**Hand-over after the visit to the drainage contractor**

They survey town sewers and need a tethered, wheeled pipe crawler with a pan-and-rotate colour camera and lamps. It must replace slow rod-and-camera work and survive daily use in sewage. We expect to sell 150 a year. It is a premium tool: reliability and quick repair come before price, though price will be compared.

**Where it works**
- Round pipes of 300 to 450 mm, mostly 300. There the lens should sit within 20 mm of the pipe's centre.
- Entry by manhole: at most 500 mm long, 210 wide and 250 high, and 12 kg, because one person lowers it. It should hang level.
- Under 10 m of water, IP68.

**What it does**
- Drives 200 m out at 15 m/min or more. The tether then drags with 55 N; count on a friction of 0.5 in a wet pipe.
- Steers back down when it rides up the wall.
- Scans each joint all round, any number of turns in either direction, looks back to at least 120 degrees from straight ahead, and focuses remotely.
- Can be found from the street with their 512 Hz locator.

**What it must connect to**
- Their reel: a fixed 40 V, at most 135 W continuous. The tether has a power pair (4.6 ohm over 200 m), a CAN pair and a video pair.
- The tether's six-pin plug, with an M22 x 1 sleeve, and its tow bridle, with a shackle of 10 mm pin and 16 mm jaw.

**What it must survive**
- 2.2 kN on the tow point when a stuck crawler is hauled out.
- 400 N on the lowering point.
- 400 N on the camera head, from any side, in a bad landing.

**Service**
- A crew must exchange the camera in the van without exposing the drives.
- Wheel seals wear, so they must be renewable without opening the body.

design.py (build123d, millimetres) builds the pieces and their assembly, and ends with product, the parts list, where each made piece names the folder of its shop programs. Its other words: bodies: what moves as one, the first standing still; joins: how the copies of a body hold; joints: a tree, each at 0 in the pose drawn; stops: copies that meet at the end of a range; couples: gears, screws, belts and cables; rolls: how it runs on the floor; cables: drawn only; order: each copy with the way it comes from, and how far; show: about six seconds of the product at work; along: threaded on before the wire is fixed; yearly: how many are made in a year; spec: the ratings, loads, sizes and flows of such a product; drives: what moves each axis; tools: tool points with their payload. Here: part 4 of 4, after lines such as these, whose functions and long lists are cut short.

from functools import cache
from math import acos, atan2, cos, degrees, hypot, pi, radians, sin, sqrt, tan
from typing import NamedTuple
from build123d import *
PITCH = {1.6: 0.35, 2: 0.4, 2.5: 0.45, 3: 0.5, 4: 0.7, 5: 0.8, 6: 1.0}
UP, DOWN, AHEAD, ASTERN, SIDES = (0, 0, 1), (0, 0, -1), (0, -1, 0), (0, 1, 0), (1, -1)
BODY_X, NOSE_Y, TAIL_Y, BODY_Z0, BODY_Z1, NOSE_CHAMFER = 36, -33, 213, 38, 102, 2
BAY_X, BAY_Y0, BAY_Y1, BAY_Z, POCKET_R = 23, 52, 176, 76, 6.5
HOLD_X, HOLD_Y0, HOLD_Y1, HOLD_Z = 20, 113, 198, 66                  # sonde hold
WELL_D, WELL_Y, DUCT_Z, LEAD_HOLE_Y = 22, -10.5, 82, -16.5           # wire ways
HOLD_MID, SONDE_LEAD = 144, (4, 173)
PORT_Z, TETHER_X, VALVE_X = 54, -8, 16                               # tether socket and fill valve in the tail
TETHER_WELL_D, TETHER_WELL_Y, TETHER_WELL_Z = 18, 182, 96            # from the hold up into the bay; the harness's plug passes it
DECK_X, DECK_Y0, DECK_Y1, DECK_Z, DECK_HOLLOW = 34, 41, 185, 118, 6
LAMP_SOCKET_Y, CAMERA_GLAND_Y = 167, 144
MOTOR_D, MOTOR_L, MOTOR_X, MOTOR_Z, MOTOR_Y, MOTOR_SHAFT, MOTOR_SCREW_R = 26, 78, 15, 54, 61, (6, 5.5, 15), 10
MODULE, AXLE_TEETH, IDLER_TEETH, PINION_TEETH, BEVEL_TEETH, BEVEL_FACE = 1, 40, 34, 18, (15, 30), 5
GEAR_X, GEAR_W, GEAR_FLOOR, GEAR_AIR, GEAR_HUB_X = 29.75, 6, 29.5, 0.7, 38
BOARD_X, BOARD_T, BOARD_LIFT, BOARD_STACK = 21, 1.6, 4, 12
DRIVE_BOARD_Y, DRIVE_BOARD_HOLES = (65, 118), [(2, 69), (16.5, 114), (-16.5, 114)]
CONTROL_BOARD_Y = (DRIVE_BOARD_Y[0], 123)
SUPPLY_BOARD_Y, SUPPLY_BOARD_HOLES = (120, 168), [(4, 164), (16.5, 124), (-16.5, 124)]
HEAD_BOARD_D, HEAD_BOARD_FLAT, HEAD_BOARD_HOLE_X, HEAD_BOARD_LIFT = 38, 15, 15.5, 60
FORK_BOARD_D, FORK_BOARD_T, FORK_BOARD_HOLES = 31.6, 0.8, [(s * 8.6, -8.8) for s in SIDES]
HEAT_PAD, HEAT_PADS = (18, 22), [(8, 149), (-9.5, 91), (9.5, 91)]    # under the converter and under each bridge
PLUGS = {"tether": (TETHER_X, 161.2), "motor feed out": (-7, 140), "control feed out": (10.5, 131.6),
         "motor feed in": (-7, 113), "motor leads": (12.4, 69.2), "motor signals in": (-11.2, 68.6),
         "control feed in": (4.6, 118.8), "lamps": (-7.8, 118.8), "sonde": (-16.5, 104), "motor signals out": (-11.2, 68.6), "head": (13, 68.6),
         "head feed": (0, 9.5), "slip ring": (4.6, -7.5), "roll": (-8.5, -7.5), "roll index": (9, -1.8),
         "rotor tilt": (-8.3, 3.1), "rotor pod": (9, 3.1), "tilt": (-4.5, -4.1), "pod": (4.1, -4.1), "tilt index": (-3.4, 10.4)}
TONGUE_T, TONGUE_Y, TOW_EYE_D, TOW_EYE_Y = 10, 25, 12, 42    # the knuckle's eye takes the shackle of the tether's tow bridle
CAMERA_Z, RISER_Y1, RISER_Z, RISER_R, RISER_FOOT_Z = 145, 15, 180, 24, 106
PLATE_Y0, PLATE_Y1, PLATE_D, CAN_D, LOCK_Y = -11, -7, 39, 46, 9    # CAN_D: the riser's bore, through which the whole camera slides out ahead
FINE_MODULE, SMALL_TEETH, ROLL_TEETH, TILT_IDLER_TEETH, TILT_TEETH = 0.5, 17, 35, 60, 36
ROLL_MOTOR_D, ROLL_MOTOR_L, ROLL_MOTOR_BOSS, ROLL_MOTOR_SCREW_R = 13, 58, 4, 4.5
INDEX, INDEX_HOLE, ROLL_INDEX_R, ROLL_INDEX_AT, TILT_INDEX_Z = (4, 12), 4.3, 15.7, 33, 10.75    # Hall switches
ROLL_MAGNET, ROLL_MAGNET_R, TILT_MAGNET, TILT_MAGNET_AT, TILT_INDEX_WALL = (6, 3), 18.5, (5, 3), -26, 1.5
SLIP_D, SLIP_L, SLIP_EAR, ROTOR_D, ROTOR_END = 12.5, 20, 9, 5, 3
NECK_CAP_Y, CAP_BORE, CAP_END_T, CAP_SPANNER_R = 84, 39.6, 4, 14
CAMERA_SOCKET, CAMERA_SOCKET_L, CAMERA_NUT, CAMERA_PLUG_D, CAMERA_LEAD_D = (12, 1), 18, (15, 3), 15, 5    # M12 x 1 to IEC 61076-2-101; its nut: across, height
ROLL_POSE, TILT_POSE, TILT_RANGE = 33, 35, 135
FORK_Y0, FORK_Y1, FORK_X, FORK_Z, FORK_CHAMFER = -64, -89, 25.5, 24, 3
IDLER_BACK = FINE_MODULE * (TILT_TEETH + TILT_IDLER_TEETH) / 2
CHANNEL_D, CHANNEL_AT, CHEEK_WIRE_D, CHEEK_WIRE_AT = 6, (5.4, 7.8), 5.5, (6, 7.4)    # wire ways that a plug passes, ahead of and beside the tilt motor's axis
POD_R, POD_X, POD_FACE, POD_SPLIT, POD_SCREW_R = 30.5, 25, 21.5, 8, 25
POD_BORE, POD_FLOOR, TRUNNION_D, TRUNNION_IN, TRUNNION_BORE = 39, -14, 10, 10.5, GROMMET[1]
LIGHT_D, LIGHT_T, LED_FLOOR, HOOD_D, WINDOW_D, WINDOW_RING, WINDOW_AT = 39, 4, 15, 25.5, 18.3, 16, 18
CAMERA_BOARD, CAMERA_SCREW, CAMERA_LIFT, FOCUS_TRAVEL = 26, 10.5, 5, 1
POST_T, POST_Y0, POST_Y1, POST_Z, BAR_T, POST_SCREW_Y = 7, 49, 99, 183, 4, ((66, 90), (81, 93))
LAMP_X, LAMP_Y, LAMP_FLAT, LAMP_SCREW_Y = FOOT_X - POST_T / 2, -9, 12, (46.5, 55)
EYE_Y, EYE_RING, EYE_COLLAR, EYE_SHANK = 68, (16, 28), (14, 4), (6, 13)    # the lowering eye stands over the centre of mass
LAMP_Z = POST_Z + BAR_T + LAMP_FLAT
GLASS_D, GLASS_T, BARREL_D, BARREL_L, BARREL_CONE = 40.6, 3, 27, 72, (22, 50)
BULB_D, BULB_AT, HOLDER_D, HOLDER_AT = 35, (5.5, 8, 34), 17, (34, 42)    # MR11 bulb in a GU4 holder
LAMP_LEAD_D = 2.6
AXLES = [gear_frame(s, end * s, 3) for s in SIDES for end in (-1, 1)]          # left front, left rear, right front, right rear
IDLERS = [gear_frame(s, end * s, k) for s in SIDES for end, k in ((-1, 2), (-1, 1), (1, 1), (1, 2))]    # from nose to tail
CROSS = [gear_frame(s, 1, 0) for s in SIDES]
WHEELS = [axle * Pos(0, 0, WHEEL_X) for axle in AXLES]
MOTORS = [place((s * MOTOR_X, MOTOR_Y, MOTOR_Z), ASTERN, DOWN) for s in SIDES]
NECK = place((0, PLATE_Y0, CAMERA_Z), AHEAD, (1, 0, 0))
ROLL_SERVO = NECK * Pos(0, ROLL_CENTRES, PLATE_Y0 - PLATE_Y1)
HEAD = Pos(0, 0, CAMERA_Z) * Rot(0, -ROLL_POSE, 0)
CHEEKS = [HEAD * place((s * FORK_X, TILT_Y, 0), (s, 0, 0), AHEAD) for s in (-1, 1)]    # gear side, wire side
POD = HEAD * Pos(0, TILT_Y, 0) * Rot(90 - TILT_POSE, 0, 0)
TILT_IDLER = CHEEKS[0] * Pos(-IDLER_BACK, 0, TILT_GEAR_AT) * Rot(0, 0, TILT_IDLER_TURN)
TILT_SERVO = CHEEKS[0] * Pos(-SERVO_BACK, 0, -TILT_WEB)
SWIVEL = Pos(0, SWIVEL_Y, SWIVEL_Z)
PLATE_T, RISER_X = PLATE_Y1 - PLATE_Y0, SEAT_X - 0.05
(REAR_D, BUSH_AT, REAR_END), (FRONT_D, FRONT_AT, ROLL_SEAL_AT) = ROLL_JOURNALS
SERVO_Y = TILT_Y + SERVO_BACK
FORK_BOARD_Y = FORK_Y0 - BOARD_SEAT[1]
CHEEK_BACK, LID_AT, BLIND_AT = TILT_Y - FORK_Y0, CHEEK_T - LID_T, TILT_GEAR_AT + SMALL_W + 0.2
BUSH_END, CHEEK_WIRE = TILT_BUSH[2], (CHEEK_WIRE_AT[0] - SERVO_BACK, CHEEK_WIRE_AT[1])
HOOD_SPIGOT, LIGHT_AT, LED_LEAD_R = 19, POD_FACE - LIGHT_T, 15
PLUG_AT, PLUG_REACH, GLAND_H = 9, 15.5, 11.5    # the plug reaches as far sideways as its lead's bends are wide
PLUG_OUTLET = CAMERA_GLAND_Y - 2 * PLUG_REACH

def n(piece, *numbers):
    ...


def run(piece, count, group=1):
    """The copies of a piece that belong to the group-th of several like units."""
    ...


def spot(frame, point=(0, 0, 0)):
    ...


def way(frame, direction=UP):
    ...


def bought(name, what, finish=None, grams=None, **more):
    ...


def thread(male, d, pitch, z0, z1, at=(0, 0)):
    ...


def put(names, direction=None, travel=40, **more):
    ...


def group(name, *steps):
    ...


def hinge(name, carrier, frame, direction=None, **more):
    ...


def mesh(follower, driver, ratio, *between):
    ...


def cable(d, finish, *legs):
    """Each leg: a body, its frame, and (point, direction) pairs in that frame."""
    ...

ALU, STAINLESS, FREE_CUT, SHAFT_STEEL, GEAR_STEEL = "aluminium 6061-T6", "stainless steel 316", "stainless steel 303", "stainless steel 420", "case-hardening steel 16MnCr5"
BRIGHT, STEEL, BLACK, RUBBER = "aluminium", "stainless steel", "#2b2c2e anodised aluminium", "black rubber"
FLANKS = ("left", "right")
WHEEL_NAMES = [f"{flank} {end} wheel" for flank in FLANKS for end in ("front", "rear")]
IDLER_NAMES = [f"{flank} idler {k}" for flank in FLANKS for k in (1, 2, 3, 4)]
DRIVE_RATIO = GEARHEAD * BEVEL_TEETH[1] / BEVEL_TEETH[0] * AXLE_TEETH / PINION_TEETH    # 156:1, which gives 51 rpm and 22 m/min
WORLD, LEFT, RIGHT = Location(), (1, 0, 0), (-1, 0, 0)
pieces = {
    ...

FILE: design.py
    **bought("Board sleeve", "nylon spacer 3.2 x 6 x 4", "white plastic", material="PA6"),
    **bought("Board spacer", "hexagon spacer M3 x 12, female and 10 mm male", "brass",
             threads=[thread(True, 3, PITCH[3], 0, -10), thread(False, 3, PITCH[3], BOARD_STACK, BOARD_STACK - 6)]),
    **bought("Head board spacer", "hexagon spacer M2.5 x 60, male and female", "brass",
             threads=[thread(True, 2.5, PITCH[2.5], 0, -3.5), thread(False, 2.5, PITCH[2.5], HEAD_BOARD_LIFT, HEAD_BOARD_LIFT - 6)]),
    **bought("Sonde coil", "locating coil 512 Hz, 12 V 1 W, potted on ferrite", "black plastic", 45),
    **bought("Dryer", "silica gel cartridge 16 x 40", "white plastic", 9), **bought("Pod dryer", "self-adhesive desiccant tablet 12 x 3", "white plastic", 0.5),
    **bought("Tether socket", "watertight keyed bulkhead socket M16 x 1, 6 pins 5 A, M22 x 1 for the plug's locking sleeve, with its seal and lead", STEEL, 48,
             threads=[thread(True, 16, 1, 0, -11)]),
    **bought("Lamp socket", "watertight keyed bulkhead socket M12 x 1, 2 pins 5 A, with its seal", STEEL, 22, threads=[thread(True, 12, 1, 0, -9)]),
    **bought("Lamp plug", "watertight keyed plug, 2 pins 5 A, moulded on its lead", RUBBER, 6, material="rubber CR"),
    **bought("Camera socket", "watertight keyed panel socket M12 x 1, 6 pins 2 A, gas-tight, fitted from behind, with its seal and lead", STEEL, 12,
             threads=[thread(True, *CAMERA_SOCKET, CAP_END_T - 1, CAMERA_SOCKET_L)]),
    **bought("Camera socket nut", "thin panel nut M12 x 1", STEEL, material=STAINLESS, threads=[thread(False, *CAMERA_SOCKET, 0, CAMERA_NUT[1])]),
    **bought("Camera plug", "watertight keyed angled plug M12 x 1, 6 pins 2 A, moulded on its lead", "black plastic", 14, threads=[thread(False, *CAMERA_SOCKET, -PLUG_AT, 0)]),
    **bought("Camera gland", "potted cable gland M12 x 1 for a 5 mm lead, IP68, gas-tight, with its seal", STEEL, 14, threads=[thread(True, 12, 1, 0, -9)]),
    **bought("Fill valve", "gas fill valve M8 x 1 with cap and seal", "brass", 12, threads=[thread(True, 8, 1, 0, -7)]),
    **bought("Head valve", "flanged gas fill valve with cap and seal", "#a08a62 paint", 4),
    **bought("Lamp gland", "cable gland M8 x 1, IP68", "black plastic", 2, threads=[thread(True, 8, 1, 0, -5)]),
    **bought("Bulb", "halogen reflector bulb MR11, 12 V 10 W", "#fff1d6 plastic", 14, material="glass"),
    **bought("Bulb holder", "ceramic lamp holder GU4, 12 V", "white plastic", 5),
    **bought("Lamp glass", "toughened glass disc 40.6 x 3", "clear", 10, material="glass"),
    **bought("Lens window", "sapphire glass window 18.3 x 2", "clear", 2, material="glass"),
}

bodies = {
    "chassis": n("Chassis"),
    **{name: [*(f"{piece}-{k}" for piece in ("Axle", "Axle gear", "Gear key", "Axle circlip", "Bearing spacer", "Wheel key", "Hub", "Tyre", "Hub disc",
                                              "Wheel washer", "Wheel screw")),
              *run("Axle bearing inner", 2, k), *run("Disc screw", 3, k)] for k, name in enumerate(WHEEL_NAMES, 1)},
    **{name: n("Idler", k) + n("Idler bush", k) for k, name in enumerate(IDLER_NAMES, 1)},
    **{f"{flank} cross shaft": [*(f"{piece}-{k}" for piece in ("Cross shaft", "Bevel wheel", "Bevel key", "Set collar", "Collar screw")),
                                *run("Cross bearing inner", 2, k)] for k, flank in enumerate(FLANKS, 1)},
    **{f"{flank} motor": n("Drive motor shaft", k) + n("Bevel pinion", k) + n("Pinion bearing inner", k) for k, flank in enumerate(FLANKS, 1)},
    "camera roll": [*(f"{piece}-1" for piece in ("Roll shaft", "Roll gear", "Roll clutch", "Roll circlip", "Roll hub", "Roll magnet", "Flange ring", "Flange dowel", "Slip ring rotor",
                                                 "Fork base", "Fork board", "Head valve", "Tilt motor", "Tilt pinion bearing outer", "Cheek grommet")),
                    *(copy for piece in ("Fork board screw", "Valve screw", "Cheek", "Cheek ring", "Cheek lid", "Lid ring", "Post ring", "Lid screw", "Tilt bush", "Bush ring",
                                         "Tilt seal", "Tilt motor screw") for copy in run(piece, 2)),
                    *run("Roll hub screw", 4), *run("Cheek dowel", 4), *run("Cheek screw", 4), "Index switch-2"],
    "roll motor": ["Roll motor shaft-1", "Roll pinion-1"],
    "tilt motor": ["Tilt motor shaft-1", "Head pinion-1", "Tilt pinion bearing inner-1"],
    "tilt idler": n("Tilt idler") + n("Tilt idler bush"),
    "camera tilt": [*(f"{piece}-1" for piece in ("Pod shell", "Drive trunnion", "Wire trunnion", "Trunnion grommet", "Tilt gear", "Stop pin", "Drive pin", "Key pin", "Pod dryer", "Camera",
                                                 "Pod face", "Pod ring", "LED board", "Lens hood", "Window seal", "Lens window", "Window ring", "Light cover",
                                                 "Light ring", "Hood ring", "Hood circlip", "Tilt clutch", "Tilt magnet")),
                    *run("Trunnion ring", 2), *run("Camera screw", 4), *run("Pod screw", 4)],
    "focus": n("Lens"),
    "tether swivel": n("Knuckle"),
}

# Wheel screws have lock washers; every other screw goes in with medium-strength thread lock, but for the camera's lock screws, which like the threads of its tube take anti-seize.
# Glue is retaining compound on the pinions, epoxy on the magnets, the index switches and the LED board, and elastic polyurethane on the nose pad.
# Axles and roll shaft have their seals in pairs, back to back: the inner one holds the gas in, the outer one the water out.
# All gears and plain bearings run in grease, which also keeps the seal cords in their grooves while a cover goes on.
joins = [
    ["Nose pad-1", "Chassis-1", "glue"], ["Lamp plug-1", "Lamp socket-1", "press"], ["Roll bush-1", "Neck-1", "press"], ["Flange dowel-1", "Fork base-1", "press"],
    ["Key pin-1", "Pod shell-1", "press"], ["Drive pin-1", "Pod shell-1", "press"], ["Stop pin-1", "Pod shell-1", "press"],
    ["Roll clutch-1", "Roll shaft-1", "press"], ["Roll gear-1", "Roll clutch-1", "press"], ["Tilt clutch-1", "Drive trunnion-1", "press"], ["Tilt gear-1", "Tilt clutch-1", "press"],
    ["Roll pinion-1", "Roll motor shaft-1", "glue"], ["Head pinion-1", "Tilt motor shaft-1", "glue"], ["Roll pinion bush-1", "Neck-1", "press"],
    ["Tilt pinion bearing inner-1", "Head pinion-1", "press"], ["Tilt idler bush-1", "Tilt idler-1", "press"], ["Trunnion grommet-1", "Wire trunnion-1", "press"],
    ["Cheek grommet-1", "Cheek-2", "press"], ["Index grommet-1", "Neck plate-1", "press"],
    ["Index switch-1", "Neck-1", "glue"], ["Index switch-2", "Fork base-1", "glue"], ["Roll magnet-1", "Roll hub-1", "glue"], ["Tilt magnet-1", "Pod shell-1", "glue"],
    ["Hood circlip-1", "Lens hood-1", "snap"], ["Pod dryer-1", "Pod shell-1", "glue"], ["LED board-1", "Pod face-1", "glue"],
    *[[pad, "Chassis-1", "glue"] for pad in run("Heat pad", len(HEAT_PADS))],
    *[join for k in (1, 2) for join in (
        [f"Bevel pinion-{k}", f"Drive motor shaft-{k}", "glue"], [f"Pinion bearing inner-{k}", f"Bevel pinion-{k}", "press"], [f"Neck dowel-{k}", "Neck-1", "press"],
        [f"Cross bearing outer-{2 * k - 1}", "Chassis-1", "press"], [f"Cross bearing outer-{2 * k}", f"Side cover-{k}", "press"],
        [f"Roll seal-{k}", "Neck-1", "press"], [f"Tilt bush-{k}", f"Cheek-{k}", "press"])],
    *[join for k in (1, 2, 3, 4) for join in (
        [f"Tyre-{k}", f"Hub-{k}", "overmould"], [f"Side dowel-{k}", "Chassis-1", "press"], [f"Cheek dowel-{k}", "Fork base-1", "press"])],
    *[join for k in range(1, 9) for join in (
        [f"Idler bush-{k}", f"Idler-{k}", "press"], [f"Idler pin-{k}", f"Side cover-{(k + 3) // 4}", "press"], [f"Axle seal-{k}", f"Side cover-{(k + 3) // 4}", "press"],
        [f"Axle bearing outer-{k}", f"Side cover-{(k + 3) // 4}", "press"], [f"Axle bearing inner-{k}", f"Axle-{(k + 1) // 2}", "press"])],
]

joints = [
    *[hinge(name, "chassis", frame, LEFT) for name, frame in zip(WHEEL_NAMES, WHEELS)],
    *[hinge(name, "chassis", frame * Pos(0, 0, GEAR_X), LEFT) for name, frame in zip(IDLER_NAMES, IDLERS)],
    *[hinge(f"{flank} cross shaft", "chassis", frame * Pos(0, 0, GEAR_X), LEFT) for flank, frame in zip(FLANKS, CROSS)],
    *[hinge(f"{flank} motor", "chassis", frame) for flank, frame in zip(FLANKS, MOTORS)],
    hinge("camera roll", "chassis", NECK * Pos(0, 0, FRONT_AT)),
    hinge("roll motor", "chassis", ROLL_SERVO),
    hinge("camera tilt", "camera roll", POD, way(CHEEKS[0]), range=[-TILT_RANGE - TILT_POSE, TILT_RANGE - TILT_POSE]),
    hinge("tilt idler", "camera roll", TILT_IDLER),
    hinge("tilt motor", "camera roll", TILT_SERVO),
    {"name": "focus", "type": "slide", "on": "camera tilt", "moves": "focus", "at": spot(POD), "axis": way(POD), "range": [-FOCUS_TRAVEL, FOCUS_TRAVEL]},
    hinge("tether swivel", "chassis", SWIVEL, LEFT, range=[0, 90], holds_by="hand"),
]


def flank_couples(k, flank):
    front, rear, cross = f"{flank} front wheel", f"{flank} rear wheel", f"{flank} cross shaft"
    idler, gears = IDLER_NAMES[4 * k - 4:4 * k], run("Idler", 4, k)
    return [mesh(idler[0], front, -AXLE_TEETH / IDLER_TEETH, gears[0], f"Axle gear-{2 * k - 1}"),
            mesh(idler[1], idler[0], -1, gears[1], gears[0]),
            mesh(cross, idler[1], -IDLER_TEETH / PINION_TEETH, f"Cross shaft-{k}", gears[1]),
            mesh(idler[2], cross, -PINION_TEETH / IDLER_TEETH, gears[2], f"Cross shaft-{k}"),
            mesh(idler[3], idler[2], -1, gears[3], gears[2]),
            mesh(rear, idler[3], -IDLER_TEETH / AXLE_TEETH, f"Axle gear-{2 * k}", gears[3]),
            mesh(f"{flank} motor", cross, SIDES[k - 1] * BEVEL_TEETH[1] / BEVEL_TEETH[0], f"Bevel pinion-{k}", f"Bevel wheel-{k}")]


def bearing(name, *numbers):
    return n(f"{name} bearing outer", *numbers) + n(f"{name} bearing inner", *numbers)


def flank_order(k, flank):
    out, inward, axles = (SIDES[k - 1], 0, 0), (-SIDES[k - 1], 0, 0), (2 * k - 1, 2 * k)
    return [
        put(bearing("Cross", 2 * k - 1), out),
        put(n("Bevel wheel", k), DOWN), put(n("Set collar", k), path=[[3 * inward[0], 0, 0], [0, 0, -40]]),
        group(f"{flank} cross shaft", put(n("Cross shaft", k)), put(n("Bevel key", k), way(CROSS[k - 1], LEFT), 10)),
        put([f"@{flank} cross shaft"], out),
        put(n("Collar screw", k), DOWN, 30),
        group(f"{flank} pinion", put(n("Bevel pinion", k)), put(bearing("Pinion", k), AHEAD, 15)),
        group(f"{flank} motor", put(n("Drive motor", k) + n("Drive motor shaft", k)), put(n("Motor mount", k), ASTERN, 20), put(run("Gearhead screw", 4, k), ASTERN, 15),
              put([f"@{flank} pinion"], ASTERN, 20)),
        put([f"@{flank} motor"], AHEAD, 120),
        put(n("Mount screw", k), DOWN, 15),
        *[group(f"idler {j}", put(n("Idler", j)), put(n("Idler bush", j), out, 10)) for j in range(4 * k - 3, 4 * k + 1)],
        group(f"{flank} cover", put(n("Side cover", k)),
              *[step for j in axles for step in (
                  put(bearing("Axle", 2 * j), inward, 30), put(n("Axle snap ring", j), inward, 20), put(n("Bearing spacer", j), inward, 20), put(bearing("Axle", 2 * j - 1), inward, 20),
                  put(n("Axle", j), out, 50), put(n("Axle seal", 2 * j - 1), out, 30), put(n("Axle seal", 2 * j), out, 30), put(n("Gear key", j), inward, 15),
                  put(n("Axle gear", j), inward, 15), put(n("Axle circlip", j), inward, 10))],
              put(bearing("Cross", 2 * k), inward, 15),
              *[step for j in range(4 * k - 3, 4 * k + 1) for step in (put([f"@idler {j}"], inward, 15), put(n("Idler pin", j), inward, 15))], put(n("Side seal", k), inward, 15)),
        put(run("Side dowel", 2, k), out, 15), put([f"@{flank} cover"], out, 20), put(run("Side screw", 8, k), out, 15),
        group(f"{flank} nose cap", put(n("Nose cap", k)), put(n("Nose cap ring", k), ASTERN, 10)),
        put([f"@{flank} nose cap"], AHEAD, 15),
    ]


def wheel_order(k):
    out = way(AXLES[k - 1])
    return [group(f"wheel {k}", put(n("Hub", k)), put(n("Tyre", k), out), put(n("Hub disc", k), out, 15), put(run("Disc screw", 3, k), out, 20)),
            put(n("Wheel key", k), way(AXLES[k - 1], LEFT), 20), put([f"@wheel {k}"], out),
            put(n("Wheel washer", k), out, 10), put(n("Wheel screw", k), out, 20)]


def cheek_order(k):
    out, inward = way(CHEEKS[k - 1]), way(CHEEKS[k - 1], DOWN)
    return [group(f"cheek {k}", put(n("Cheek", k)), put([f"@trunnion {k}"], inward, 15), put(n("Trunnion ring", k), inward, 12),
                  *([put(n("Cheek grommet"), inward, 10)] if k == 2 else [])),
            put(run("Cheek dowel", 2, k), out, 12), put(n("Cheek ring", k), out, 10), put([f"@cheek {k}"], out, 20), put(run("Cheek screw", 2, k), out, 25),
            *([put(["@tilt idler"], out, 12)] if k == 1 else []), put(n("Post ring", k), out, 5),
            group(f"lid {k}", put(n("Cheek lid", k)), put(n("Lid ring", k), inward, 5)), put([f"@lid {k}"], out, 10), put(n("Lid screw", k), out, 12)]


LOOK, BACK, GEAR_SIDE, WIRE_SIDE = way(POD), way(POD, DOWN), way(CHEEKS[0]), way(CHEEKS[1])
order = [
    put(n("Chassis")), put(n("Duct plug"), AHEAD, 15), put(n("Nose pad"), AHEAD, 10), put(run("Blanking screw", 2), UP, 10),
    *flank_order(1, "left"), *flank_order(2, "right"),
    put(run("Nose washer", 2), AHEAD, 10), put(run("Nose screw", 2), AHEAD, 12),
    put(n("Tether socket"), ASTERN, 20), put(n("Fill valve"), ASTERN, 15),
    put(n("Sonde coil") + n("Dryer"), DOWN), put(run("Lug screw", 4), DOWN),
    group("belly", put(n("Belly cover")), put(n("Belly seal"), UP, 10)), put(["@belly"], DOWN, 15), put(run("Belly screw", 8), DOWN, 15),
    put(n("Tail fork"), ASTERN, 15), put(run("Tail screw", 4), ASTERN, 55), put(n("Knuckle"), ASTERN),
    put(n("Pivot pin", 1), LEFT, 30), put(run("Pivot screw", 2, 1), LEFT, 12), put(n("Pivot pin", 2), RIGHT, 30), put(run("Pivot screw", 2, 2), RIGHT, 12),
    put(run("Board sleeve", 6), UP), put(run("Heat pad", len(HEAT_PADS)), UP), put(n("Supply board") + n("Motor board"), UP),
    put(run("Supply board screw", 3), UP), put(run("Board spacer", 3), UP), put(n("Control board"), UP), put(run("Control board screw", 3), UP),
    group("deck", put(n("Deck")), put(n("Deck seal"), DOWN, 10), put(n("Camera gland"), UP, 15), put(n("Lamp socket"), UP, 15)),
    put(["@deck"], UP, 25), put(run("Deck screw", 8), UP, 25),

    group("hood", put(n("Lens hood")), put(n("Window seal"), LOOK, 10), put(n("Lens window"), LOOK, 10), put(n("Window ring"), LOOK, 10), put(n("Hood ring"), BACK, 15)),
    group("pod face", put(n("Pod face")), put(n("LED board"), LOOK, 12), put(n("Light ring"), LOOK, 10), put(n("Light cover"), LOOK, 10), put(["@hood"], LOOK, 15),
          put(n("Hood circlip"), BACK, 10)),
    group("pod", put(n("Pod shell")), put(n("Stop pin"), GEAR_SIDE, 10), put(n("Drive pin") + n("Key pin"), LOOK, 30), put(n("Tilt magnet"), LOOK, 40), put(n("Pod dryer"), LOOK, 30),
          put(n("Camera") + n("Lens"), LOOK, 30), put(run("Camera screw", 4), LOOK, 30)),
    *[group(f"tilt bush {k}", put(n("Tilt bush", k)), put(n("Tilt seal", k), inward, 8), put(n("Bush ring", k), inward, 8)) for k, inward in ((1, WIRE_SIDE), (2, GEAR_SIDE))],
    group("trunnion 1", put(n("Drive trunnion")), put(["@tilt bush 1"], GEAR_SIDE, 12), put(n("Tilt clutch"), GEAR_SIDE, 10), put(n("Tilt gear"), GEAR_SIDE, 10)),
    group("trunnion 2", put(n("Wire trunnion")), put(["@tilt bush 2"], WIRE_SIDE, 10), put(n("Trunnion grommet"), WIRE_SIDE, 15)),
    group("tilt pinion", put(n("Head pinion")), put(bearing("Tilt pinion"), WIRE_SIDE, 10)),
    group("tilt idler", put(n("Tilt idler")), put(n("Tilt idler bush"), GEAR_SIDE, 10)),
    # The pod lead has a small plug at each end, which passes trunnion, cheek and channel; the slit bushes are put round the lead.
    group("fork", put(n("Fork base")), put(n("Flange dowel"), ASTERN, 10), put(n("Index switch", 2), ASTERN, 30),
          put(n("Tilt motor") + n("Tilt motor shaft"), WIRE_SIDE, 65), put(run("Tilt motor screw", 2), GEAR_SIDE, 15),
          put(["@tilt pinion"], GEAR_SIDE, 10), put(n("Head valve"), way(HEAD), 10), put(run("Valve screw", 2), way(HEAD), 20), put(["@pod"], AHEAD, 20), *cheek_order(1), *cheek_order(2),
          put(n("Pod ring"), LOOK, 20), put(["@pod face"], LOOK, 30), put(run("Pod screw", 4), LOOK, 25),
          put(n("Fork board"), ASTERN, 15), put(run("Fork board screw", 2), ASTERN, 15), put(n("Flange ring"), ASTERN, 10)),
    group("roll hub", put(n("Roll hub")), put(n("Roll magnet"), ASTERN, 10)),
    group("neck plate", put(n("Neck plate")), put(n("Roll motor") + n("Roll motor shaft"), ASTERN, 20), put(run("Roll motor screw", 2), AHEAD, 15), put(n("Roll pinion"), AHEAD, 15)),
    group("neck cap", put(n("Neck cap")), put(n("Tube ring"), AHEAD, 15), put(n("Camera socket"), AHEAD, 80), put(n("Camera socket nut"), ASTERN, 20)),
    # The rotor's leads end in two unlike plugs, which pass the roll shaft's bore one after the other and go into the fork board.
    # Its tab is turned to the shaft's slot before the capsule goes in, and the capsule's flange must lie flat before it is screwed on.
    group("camera", put(n("Neck")), put(n("Neck ring"), ASTERN, 15), put(n("Roll pinion bush"), ASTERN, 15), put(n("Index switch", 1), ASTERN), put(run("Neck dowel", 2), ASTERN, 10),
          put(n("Roll bush"), AHEAD), put(n("Roll seal", 1), AHEAD, 12), put(n("Roll seal", 2), AHEAD, 10), put(["@roll hub"], AHEAD, 15), put(n("Thrust washer"), AHEAD, 10),
          put(n("Roll shaft"), AHEAD, 60), put(n("Roll clutch"), ASTERN, 15), put(n("Roll gear"), ASTERN, 15), put(n("Roll circlip"), ASTERN, 10),
          put(["@neck plate"], ASTERN, 15), put(run("Neck screw", 4), ASTERN, 70), put(n("Index grommet"), ASTERN, 10),
          put(n("Slip ring") + n("Slip ring rotor"), ASTERN, 75), put(run("Slip ring screw", 2), ASTERN, 30),
          put(run("Head board spacer", 2), ASTERN, 30), put(n("Head board"), ASTERN, 10), put(run("Head board screw", 2), ASTERN, 12),
          put(n("Neck tube"), ASTERN, 90), put(["@neck cap"], ASTERN, 45), put(["@fork"], AHEAD, 15), put(run("Roll hub screw", 4), ASTERN, 40)),
    group("riser", put(n("Riser")), put(n("Riser ring"), DOWN, 10)), put(["@riser"], UP, 25), put(run("Riser screw", 4), UP, 80),

    *[group(f"lamp {k}", put(n("Lamp barrel", k)), put(n("Lamp gland", k), ASTERN, 10), put(n("Bulb holder", k), AHEAD, 45), put(run("Holder screw", 2, k), AHEAD, 45),
            put(n("Bulb", k), AHEAD), put(n("Lamp ring", k), AHEAD, 10), put(n("Lamp glass", k), AHEAD, 10), put(n("Lamp bezel", k), AHEAD, 25)) for k in (1, 2)],
    group("lamp post", put(n("Lamp foot")), put(run("Lamp post", 2), UP, 10), put(run("Post screw", 4), DOWN, 20)),
    put(["@lamp post"], UP, 60), put(run("Foot washer", 4), UP, 10), put(run("Foot screw", 4), UP, 20),
    group("lamps", put(n("Lamp bar")), put(["@lamp 1"], UP, 15), put(["@lamp 2"], UP, 15), put(run("Lamp screw", 4), DOWN, 15),
          put(n("Lowering eye"), UP, 20), put(n("Eye nut"), DOWN, 15)),
    put(["@lamps"], UP, 20), put(run("Bar screw", 4), UP, 20), put(n("Lamp plug"), UP, 15),
    *[step for k in (1, 2, 3, 4) for step in wheel_order(k)],
    put(["@camera"], AHEAD, 140), put(n("Camera lock screw"), UP, 15), put(n("Lock screw", 1), LEFT, 12), put(n("Lock screw", 2), RIGHT, 12), put(n("Camera plug"), ASTERN, 12),
]

# Supply: the surface unit gives a fixed 40 V at up to 10 A, and never raises it; its latching emergency stop cuts that feed, and with it every drive.
#   The tether's power pair is 1.5 mm2, 4.6 ohm over 200 m: the socket sees 40 V idle, 30 V towing with the lamps on, and 25 V at rated torque.
#   So the bridges (45 V) are never overdriven, and the 141 uF on the rail take up the tether's 1 mJ. A short draws 9 A and opens the 5 A fuse.
# Signals: the return core lifts the crawler's ground by up to 9 V, so no signal in the tether is tied to it. The tether's CAN pair ends in an isolated transceiver
#   with a converter of its own, the video leaves balanced through a transformer, and both pairs are clamped. The camera hangs on a second CAN bus, inside the crawler.
# 40 V rail: tether socket, harness, supply board (fuse, clamp against static), motor feed, motor board. Two DRV8870 bridges reach the drive motors
#   by the motor leads. They brake the motors by shorting them, and stop when the control board's commands end.
#   The motor signals bring each flank's current to the control board, and take its limit back: 1.8 A for 3 s at most, then the motor's rated 1.0 A until it has cooled.
#   A flank that stays at its limit for 10 s is switched off and reported. They also bring the rail: the motors are pulsed to 36 V at most, and eased off at 22 V (3.9 A).
# 12 V 3 A rail, from the supply board's TPS54560 (5 A, 400 kHz): control feed, control board. Converter (2 W) and bridges (5 W at most) give their heat to the chassis through pads.
#   Three branches, each behind a resettable fuse: the two lamps (1.7 A, ramped up by a MOSFET; lamp feed and lead), the sonde coil (0.1 A, MOSFET; sonde lead),
#   and the camera (0.9 A, with its bus and video; camera feed, camera lead and plug, head feed). The control board reads the slope and the hull's pressure.
# Head board: it reads the camera's own pressure. Two DRV8870 drive the roll motor (roll lead) and, through slip ring and fork board, the tilt motor (tilt lead), 0.3 A each;
#   their encoders return on the same leads. Each axis has a magnet beyond its clutch and a Hall switch (index leads), which marks upright and straight ahead:
#   the head homes on them, and corrects its count at each pass.
#   The pod lead takes 12 V and focus commands from the fork board to the camera, whose own driver steps the focus, and brings the video back. The ring light (0.1 A) hangs on the camera.
#   Both motors' leads have six-way JST SUR plugs (0.5 A) of one pin-out; the six-way plugs that bring 12 V are JST SH, and don't fit their sockets.
# 3.3 V rails: a regulator each on the control board, the motor board and the head board. Both controllers time their buses from quartz.
TETHER_HARNESS, HEAD_HARNESS, SLIP_LEADS = 3.6, 2.5, 2.5    # two wires of 1.5 and four of 1.0; six of 0.8; twelve of 0.6
SERVO_LEAD, POD_LEAD, INDEX_LEAD = 1.8, 1.6, 1.2            # six, five and three wires of 0.6
POWER_WIRE, BEND = 1.5, 3.1                                 # a bend's radius, in diameters
LOW_PLUG, HIGH_PLUG = BAY_Z + BOARD_LIFT + BOARD_T + 1.2, BAY_Z + BOARD_LIFT + 2 * BOARD_T + BOARD_STACK + 1.2
(DRIVE_FRONT, DRIVE_BACK), CONTROL_BACK = DRIVE_BOARD_Y, CONTROL_BOARD_Y[1]
FORK_PLUG_Y = FORK_BOARD_Y + FORK_BOARD_T + 1.1
ON_NECK = Pos(0, PLATE_Y1, CAMERA_Z)
BOARD_TOP = HEAD_BOARD_LIFT + BOARD_T
SH_HEIGHT, SUR_HEIGHT, SH_RISE = 4.3, 2.3, 0.4    # upright JST SH and SUR sockets; a lying SH's mouth above a lying SUR's
SPLICE = (0, 146, 217)    # where the lamp leads join


def plug_x(name):
    return PLUGS[name][0]


def to_head_board(name, d, x, z, height=SH_HEIGHT):
    """The points of a lead that passes the head board's edge at (x, z) and turns back into its socket."""
    edge, socket, top, r = Vector(x, 0, z), Vector(-PLUGS[name][0], 0, PLUGS[name][1]), BOARD_TOP + 6, BEND * d
    across = (socket - edge).normalized()
    over = [(tuple(p + Vector(0, top + r, 0)), tuple(across)) for p in (edge + across * r, socket - across * r)]
    return ((x, top, z), ASTERN), *over, ((socket.X, top, socket.Z), AHEAD), ((socket.X, BOARD_TOP + height, socket.Z), AHEAD)


def round_tilt_motor(name, s):
    """The points of a lead from its socket on the fork board, through the notch, under the tilt motor and into the channel beside it."""
    (u, v), bend = PLUGS[name], BEND * SERVO_LEAD
    return [((-u, FORK_PLUG_Y, v - 1.8), (-0.45 * s, 0, -1)), ((1.6 * s, FORK_PLUG_Y - bend, -11.2), AHEAD), ((1.3 * s, SERVO_Y + 1, -11), AHEAD),
            ((s + 7, SERVO_Y - CHANNEL_AT[0] - 0.6 + s, -CHANNEL_AT[1] - 1.3 - 0.7 * s), LEFT)]


def rotor_lead(name, s, rise=0):
    """Six of the rotor's flying leads, through the roll shaft to their socket on the fork board."""
    bend, z = BEND * SERVO_LEAD, PLUGS[name][1]
    return cable(SERVO_LEAD, "white plastic", ("camera roll", HEAD, ((s, PLATE_Y0 - ROTOR_END, 0), AHEAD), ((s, FORK_Y0 + 14, 0), AHEAD), ((s, FORK_PLUG_Y + rise + bend, z), AHEAD),
                                               ((s * (1 + bend), FORK_PLUG_Y + rise, z), (s, 0, 0))))


def motor_lead(s, pole):
    """pole: 1 for the wire to the upper tag, -1 for the lower."""
    tag, z, y, lane = MOTOR_Y - MOTOR_L - 2.8, MOTOR_Z + pole * MOTOR_D / 4, LEAD_HOLE_Y - 2.5 + 0.7 * pole, DUCT_Z - 2 - 0.7 * pole
    return cable(1.2, "red plastic" if pole > 0 else "black plastic",
                 ("chassis", WORLD, ((plug_x("motor leads") + 1.5 * s + 0.75 * pole, DRIVE_FRONT, LOW_PLUG), AHEAD), ((0.8 * s, BAY_Y0 - 2, lane), AHEAD),
                  ((0.8 * s, -9, lane), AHEAD), ((0.8 * s, y, 71), DOWN), ((0.8 * s, y, 66), DOWN),
                  ((6.5 * s, y, 58.5 + 2 * pole), (s, 0, 0.8 * (pole - 1))), ((s * (MOTOR_X - 0.5), tag, z), (s, 0, 0.6 * (pole - 1)))))


def lamp_leads(s):
    """A round two-core lead, on whose jacket the gland seals, and its cores inside the barrel."""
    x, stripped = s * LAMP_X, LAMP_Y + BARREL_L - 14
    return [cable(LAMP_LEAD_D, RUBBER, ("chassis", WORLD, ((0, SPLICE[1] - 9, SPLICE[2]), AHEAD), ((x, LAMP_Y + BARREL_L + 16, LAMP_Z), AHEAD), ((x, stripped, LAMP_Z), AHEAD))),
            *[cable(1, "white plastic", ("chassis", WORLD, ((x, stripped, LAMP_Z + 0.5 * pole), AHEAD), ((x, LAMP_Y + HOLDER_AT[1], LAMP_Z + 1.5 * pole), AHEAD))) for pole in SIDES]]


def sonde_lead(pole):
    x, (u, v), (hole_x, hole_y) = 0.6 * pole, PLUGS["sonde"], SONDE_LEAD
    return cable(1, "red plastic" if pole > 0 else "black plastic",
                 ("chassis", WORLD, ((u + x, v, HIGH_PLUG + 3.3), UP), ((x - 13, 110, 105), ASTERN), ((hole_x + x, hole_y - 8, 101), ASTERN), ((hole_x + x, hole_y, 92), DOWN),
                  ((hole_x + x, hole_y, HOLD_Z - 2), DOWN), ((hole_x + x + 2, HOLD_MID + 20.3, HOLD_Z - 9), AHEAD)))


HARNESS_R, INDEX_BEND, POD_BEND = BEND * TETHER_HARNESS, BEND * INDEX_LEAD, BEND * POD_LEAD

HARNESS_Y, TETHER_PLUG_Z, PAST_BOARD = TETHER_WELL_Y + 6, BAY_Z + BOARD_LIFT + BOARD_T + 4, HEAD_BOARD_FLAT + 2
UNDER_LID, UNDER_DECK, INDEX_PLUG_X = BLIND_AT - 1, BODY_Z1 + DECK_HOLLOW - 2.5, -plug_x("tilt index") - 1.7
cables = [
    cable(TETHER_HARNESS, "grey plastic",
          ("chassis", WORLD, ((TETHER_X, TAIL_Y - 11, PORT_Z), AHEAD), ((TETHER_X, HARNESS_Y + HARNESS_R, PORT_Z), AHEAD), ((TETHER_X, HARNESS_Y, PORT_Z + HARNESS_R), UP),
           ((TETHER_X, HARNESS_Y, TETHER_PLUG_Z - HARNESS_R), UP), ((TETHER_X, HARNESS_Y - HARNESS_R, TETHER_PLUG_Z), AHEAD),
           ((TETHER_X, SUPPLY_BOARD_Y[1] - 0.5, TETHER_PLUG_Z), AHEAD))),    # tether harness
    *[cable(POWER_WIRE, "red plastic" if pole > 0 else "black plastic",
            ("chassis", WORLD, ((plug_x("motor feed out") - pole, PLUGS["motor feed out"][1] - 4, LOW_PLUG), AHEAD), ((plug_x("motor feed out") - pole, 127, LOW_PLUG + 2.5), AHEAD),
             ((plug_x("motor feed in") - pole, DRIVE_BACK - 0.5, LOW_PLUG), AHEAD))) for pole in SIDES],    # motor feed
    cable(POWER_WIRE, "grey plastic", ("chassis", WORLD, ((*PLUGS["control feed out"], LOW_PLUG + 6.2), UP),
                                       ((plug_x("control feed in"), CONTROL_BACK - 0.5, HIGH_PLUG), AHEAD))),    # control feed, a flat cable
    cable(1, "grey plastic", ("chassis", WORLD, ((plug_x("motor signals out"), DRIVE_FRONT, HIGH_PLUG + 1), AHEAD), ((plug_x("motor signals out"), DRIVE_FRONT - 7, 90.5), DOWN),
                              ((plug_x("motor signals in"), DRIVE_FRONT, LOW_PLUG + 1), ASTERN))),    # motor signals, a flat cable
    *[motor_lead(s, pole) for s in SIDES for pole in SIDES],
    cable(1, "grey plastic", ("chassis", WORLD, ((plug_x("head"), DRIVE_FRONT, HIGH_PLUG + 1), AHEAD), ((plug_x("head"), DRIVE_FRONT - 6, HIGH_PLUG + 5), UP),
                              ((plug_x("head"), DRIVE_FRONT, UNDER_DECK), ASTERN), ((plug_x("head"), CAMERA_GLAND_Y - 30, UNDER_DECK), ASTERN), ((0, CAMERA_GLAND_Y - 3.5, UNDER_DECK), ASTERN),
                              ((0, CAMERA_GLAND_Y, DECK_Z - 9), UP))),    # camera feed: the camera lead's cores, laid flat
    cable(CAMERA_LEAD_D, RUBBER, ("chassis", WORLD, ((0, CAMERA_GLAND_Y, DECK_Z - 9), UP), ((0, CAMERA_GLAND_Y, DECK_Z + GLAND_H), UP), ((PLUG_REACH, CAMERA_GLAND_Y, CAMERA_Z), LEFT),
                                  ((2 * PLUG_REACH, PLUG_OUTLET + PLUG_REACH, CAMERA_Z), AHEAD), ((PLUG_REACH, PLUG_OUTLET, CAMERA_Z), RIGHT))),    # camera lead
    cable(HEAD_HARNESS, "grey plastic", ("chassis", ON_NECK, ((0, NECK_CAP_Y - CAP_END_T - 5 - PLATE_Y1, 0), AHEAD),
                                         ((-plug_x("head feed"), BOARD_TOP + SH_HEIGHT, PLUGS["head feed"][1]), AHEAD))),    # head feed
    cable(SERVO_LEAD, "grey plastic", ("chassis", ON_NECK, ((6.2, ROLL_MOTOR_L - 12, PAST_BOARD - 1), (0.3, 1, 0.1)), ((7, ROLL_MOTOR_L, PAST_BOARD - 0.5), ASTERN),
                                       *to_head_board("roll", SERVO_LEAD, 7, PAST_BOARD - 0.5, SUR_HEIGHT))),    # roll lead
    cable(INDEX_LEAD, "grey plastic", ("chassis", ON_NECK, ((0, INDEX[1] - ROLL_INDEX_AT - PLATE_T, -ROLL_INDEX_R), ASTERN), ((0, 0, -ROLL_INDEX_R), ASTERN),
                                       ((-4, 20, -PAST_BOARD), ASTERN), *to_head_board("roll index", INDEX_LEAD, -4, -PAST_BOARD))),    # roll index lead
    cable(SLIP_LEADS, "white plastic", ("chassis", ON_NECK, ((0, SLIP_L - PLATE_T + 1, 0), ASTERN), ((-10, 40, 8), (0, 1, 0.6)), ((-7.5, ROLL_MOTOR_L - 1, PAST_BOARD - 0.5), ASTERN),
                                        *to_head_board("slip ring", SLIP_LEADS, -7.5, PAST_BOARD - 0.5))),    # slip ring's fixed leads
    rotor_lead("rotor tilt", 1), rotor_lead("rotor pod", -1, SH_RISE),
    cable(INDEX_LEAD, "grey plastic", ("camera roll", HEAD, ((INDEX_PLUG_X, FORK_PLUG_Y, PLUGS["tilt index"][1]), RIGHT),
                                       ((INDEX_PLUG_X - INDEX_BEND, FORK_PLUG_Y - INDEX_BEND, PLUGS["tilt index"][1]), AHEAD),
                                       ((0, FORK_Y1 + TILT_INDEX_WALL + INDEX[1], TILT_INDEX_Z), AHEAD))),    # tilt index lead
    cable(SERVO_LEAD, "white plastic", ("camera roll", HEAD, *round_tilt_motor("tilt", 1), ((FORK_X - 3, SERVO_Y - CHANNEL_AT[0] + 0.9, -CHANNEL_AT[1] - 0.6), LEFT))),    # tilt lead
    cable(POD_LEAD, "white plastic", ("camera roll", HEAD, *round_tilt_motor("pod", -1)),
          ("camera roll", CHEEKS[1], ((*CHEEK_WIRE, 0), UP), ((*CHEEK_WIRE, UNDER_LID - POD_BEND), UP), ((CHEEK_WIRE[0] + POD_BEND, CHEEK_WIRE[1], UNDER_LID), LEFT),
           ((-IDLER_BACK, CHEEK_WIRE[1] - 1, UNDER_LID), (1, -0.25, 0)), ((-POD_BEND, 0, UNDER_LID), LEFT), ((0, 0, UNDER_LID - POD_BEND), DOWN)),
          ("camera tilt", POD, ((POD_X - TRUNNION_IN + 0.5, 0, 0), RIGHT), ((9.5, 0, POD_FLOOR + CAMERA_LIFT + BOARD_T + 0.5), DOWN))),    # pod lead
    cable(1, "white plastic", ("camera tilt", POD, ((0, -11, POD_FLOOR + CAMERA_LIFT + BOARD_T + 0.5), UP), ((0, -LED_LEAD_R, 10), UP),
                               ((0, -LED_LEAD_R, LED_FLOOR - 0.2), UP))),    # ring light lead
    *[sonde_lead(pole) for pole in SIDES],
    *[cable(1.3, "red plastic" if pole > 0 else "black plastic", ("chassis", WORLD, ((plug_x("lamps") + 0.75 * pole, CONTROL_BACK, HIGH_PLUG), ASTERN),
            ((0.75 * pole - 3, LAMP_SOCKET_Y - 8, 103), ASTERN), ((0.75 * pole, LAMP_SOCKET_Y, DECK_Z - 9), UP))) for pole in SIDES],    # lamp feed
    cable(LAMP_LEAD_D, RUBBER, ("chassis", WORLD, ((0, LAMP_SOCKET_Y, DECK_Z + 31), UP), ((0, LAMP_SOCKET_Y + 14, 166), (0, 1, 1.2)), ((0, LAMP_SOCKET_Y + 14, 204), (0, -1, 1.6)),
                        ((0, SPLICE[1] + 9, SPLICE[2]), AHEAD), ((0, SPLICE[1] - 9, SPLICE[2]), AHEAD))),    # lamp lead
    cable(6, RUBBER, ("chassis", WORLD, ((0, SPLICE[1] + 9, SPLICE[2]), AHEAD), ((0, SPLICE[1] - 9, SPLICE[2]), AHEAD))),    # its moulded splice
    *[lead for s in SIDES for lead in lamp_leads(s)],
]

product = {
    "name": "Tethered sewer inspection crawler",
    "yearly": 150,
    "pieces": pieces,
    "bodies": bodies,
    "joins": joins,
    "joints": joints,
    "stops": [{"joint": "tether swivel", "at": angle, "between": ["Knuckle-1", "Tail fork-1"]} for angle in (0, 90)],
    "couples": [*flank_couples(1, "left"), *flank_couples(2, "right"),
                mesh("roll motor", "camera roll", -ROLL_TEETH / SMALL_TEETH, "Roll pinion-1", "Roll gear-1"),
                mesh("tilt idler", "camera tilt", -TILT_TEETH / TILT_IDLER_TEETH, "Tilt idler-1", "Tilt gear-1"),
                mesh("tilt motor", "tilt idler", -TILT_IDLER_TEETH / SMALL_TEETH, "Head pinion-1", "Tilt idler-1")],
    # A drive motor gives 36 mN m, and 63 at its current limit; gearhead, bevels and spurs pass 71%. A head gearhead is rated 0.3 N m, and 0.45 for a moment;
    # roll gears that up by 35 : 17 and tilt by 36 : 17, as far as their clutches hold: these slip at 0.32 and 0.28 N m on the gearhead, or a fifth more. The head's speeds are the controller's.
    "drives": [*[{"joint": f"{flank} front wheel", "by": [f"Drive motor-{k}", f"Drive motor shaft-{k}"], "rated": 3.9, "peak": 6.9, "speed": round(8000 * 6 / DRIVE_RATIO)}
                 for k, flank in enumerate(FLANKS, 1)],
               {"joint": "camera roll", "by": ["Roll motor-1", "Roll motor shaft-1"], "rated": 0.6, "peak": 0.65, "speed": 34},
               {"joint": "camera tilt", "by": ["Tilt motor-1", "Tilt motor shaft-1"], "rated": 0.35, "peak": 0.5, "speed": 40},
               {"joint": "focus", "by": ["Camera-1", "Lens-1"], "rated": 1, "peak": 2, "speed": 1}],
    "tools": [{"on": "Pod face-1", "at": spot(POD, (0, 0, POD_FACE)), "payload_kg": 0}],    # it carries nothing but its own camera
    "rolls": {"along": list(AHEAD), "wheels": [[name, f"Tyre-{k}"] for k, name in enumerate(WHEEL_NAMES, 1)]},
    "cables": cables,
    "order": order,
    "show": [{"light": True, "seconds": 0.5},
             {"move": {"camera roll": -ROLL_POSE, "camera tilt": -TILT_POSE, "tether swivel": 20}, "seconds": 1},
             {"move": {"roll": 220, "tether swivel": 0}, "seconds": 2},
             {"move": {"camera tilt": 90 - TILT_POSE, "focus": FOCUS_TRAVEL}, "seconds": 1},
             {"move": {"camera roll": 360 - ROLL_POSE}, "seconds": 2.5},
             {"move": {"camera tilt": -90 - TILT_POSE, "focus": -FOCUS_TRAVEL}, "seconds": 1.5},
             {"move": {"roll": 0, "camera roll": 360, "camera tilt": 0, "focus": 0}, "seconds": 1.5}],
    "spec": {"grams": 12000, "volts": 40, "watts": 135, "ip": 68,
             "loads": [{"on": "Knuckle-1", "newtons": 2200, "way": list(ASTERN), "at": spot(SWIVEL, (0, TOW_EYE_Y + TOW_EYE_D / 2, 0))},
                       {"on": "Lowering eye-1", "newtons": 400, "way": list(UP), "at": [0, EYE_Y, POST_Z + BAR_T + EYE_RING[1]]},    # 3.5 times the weight
                       {"on": "Pod shell-1", "newtons": 400, "way": WIRE_SIDE, "at": spot(POD)},    # the same, in a landing on the head
                       {"in": "Chassis-1", "bar": 1}, {"in": "Neck tube-1", "bar": 1}]},
}
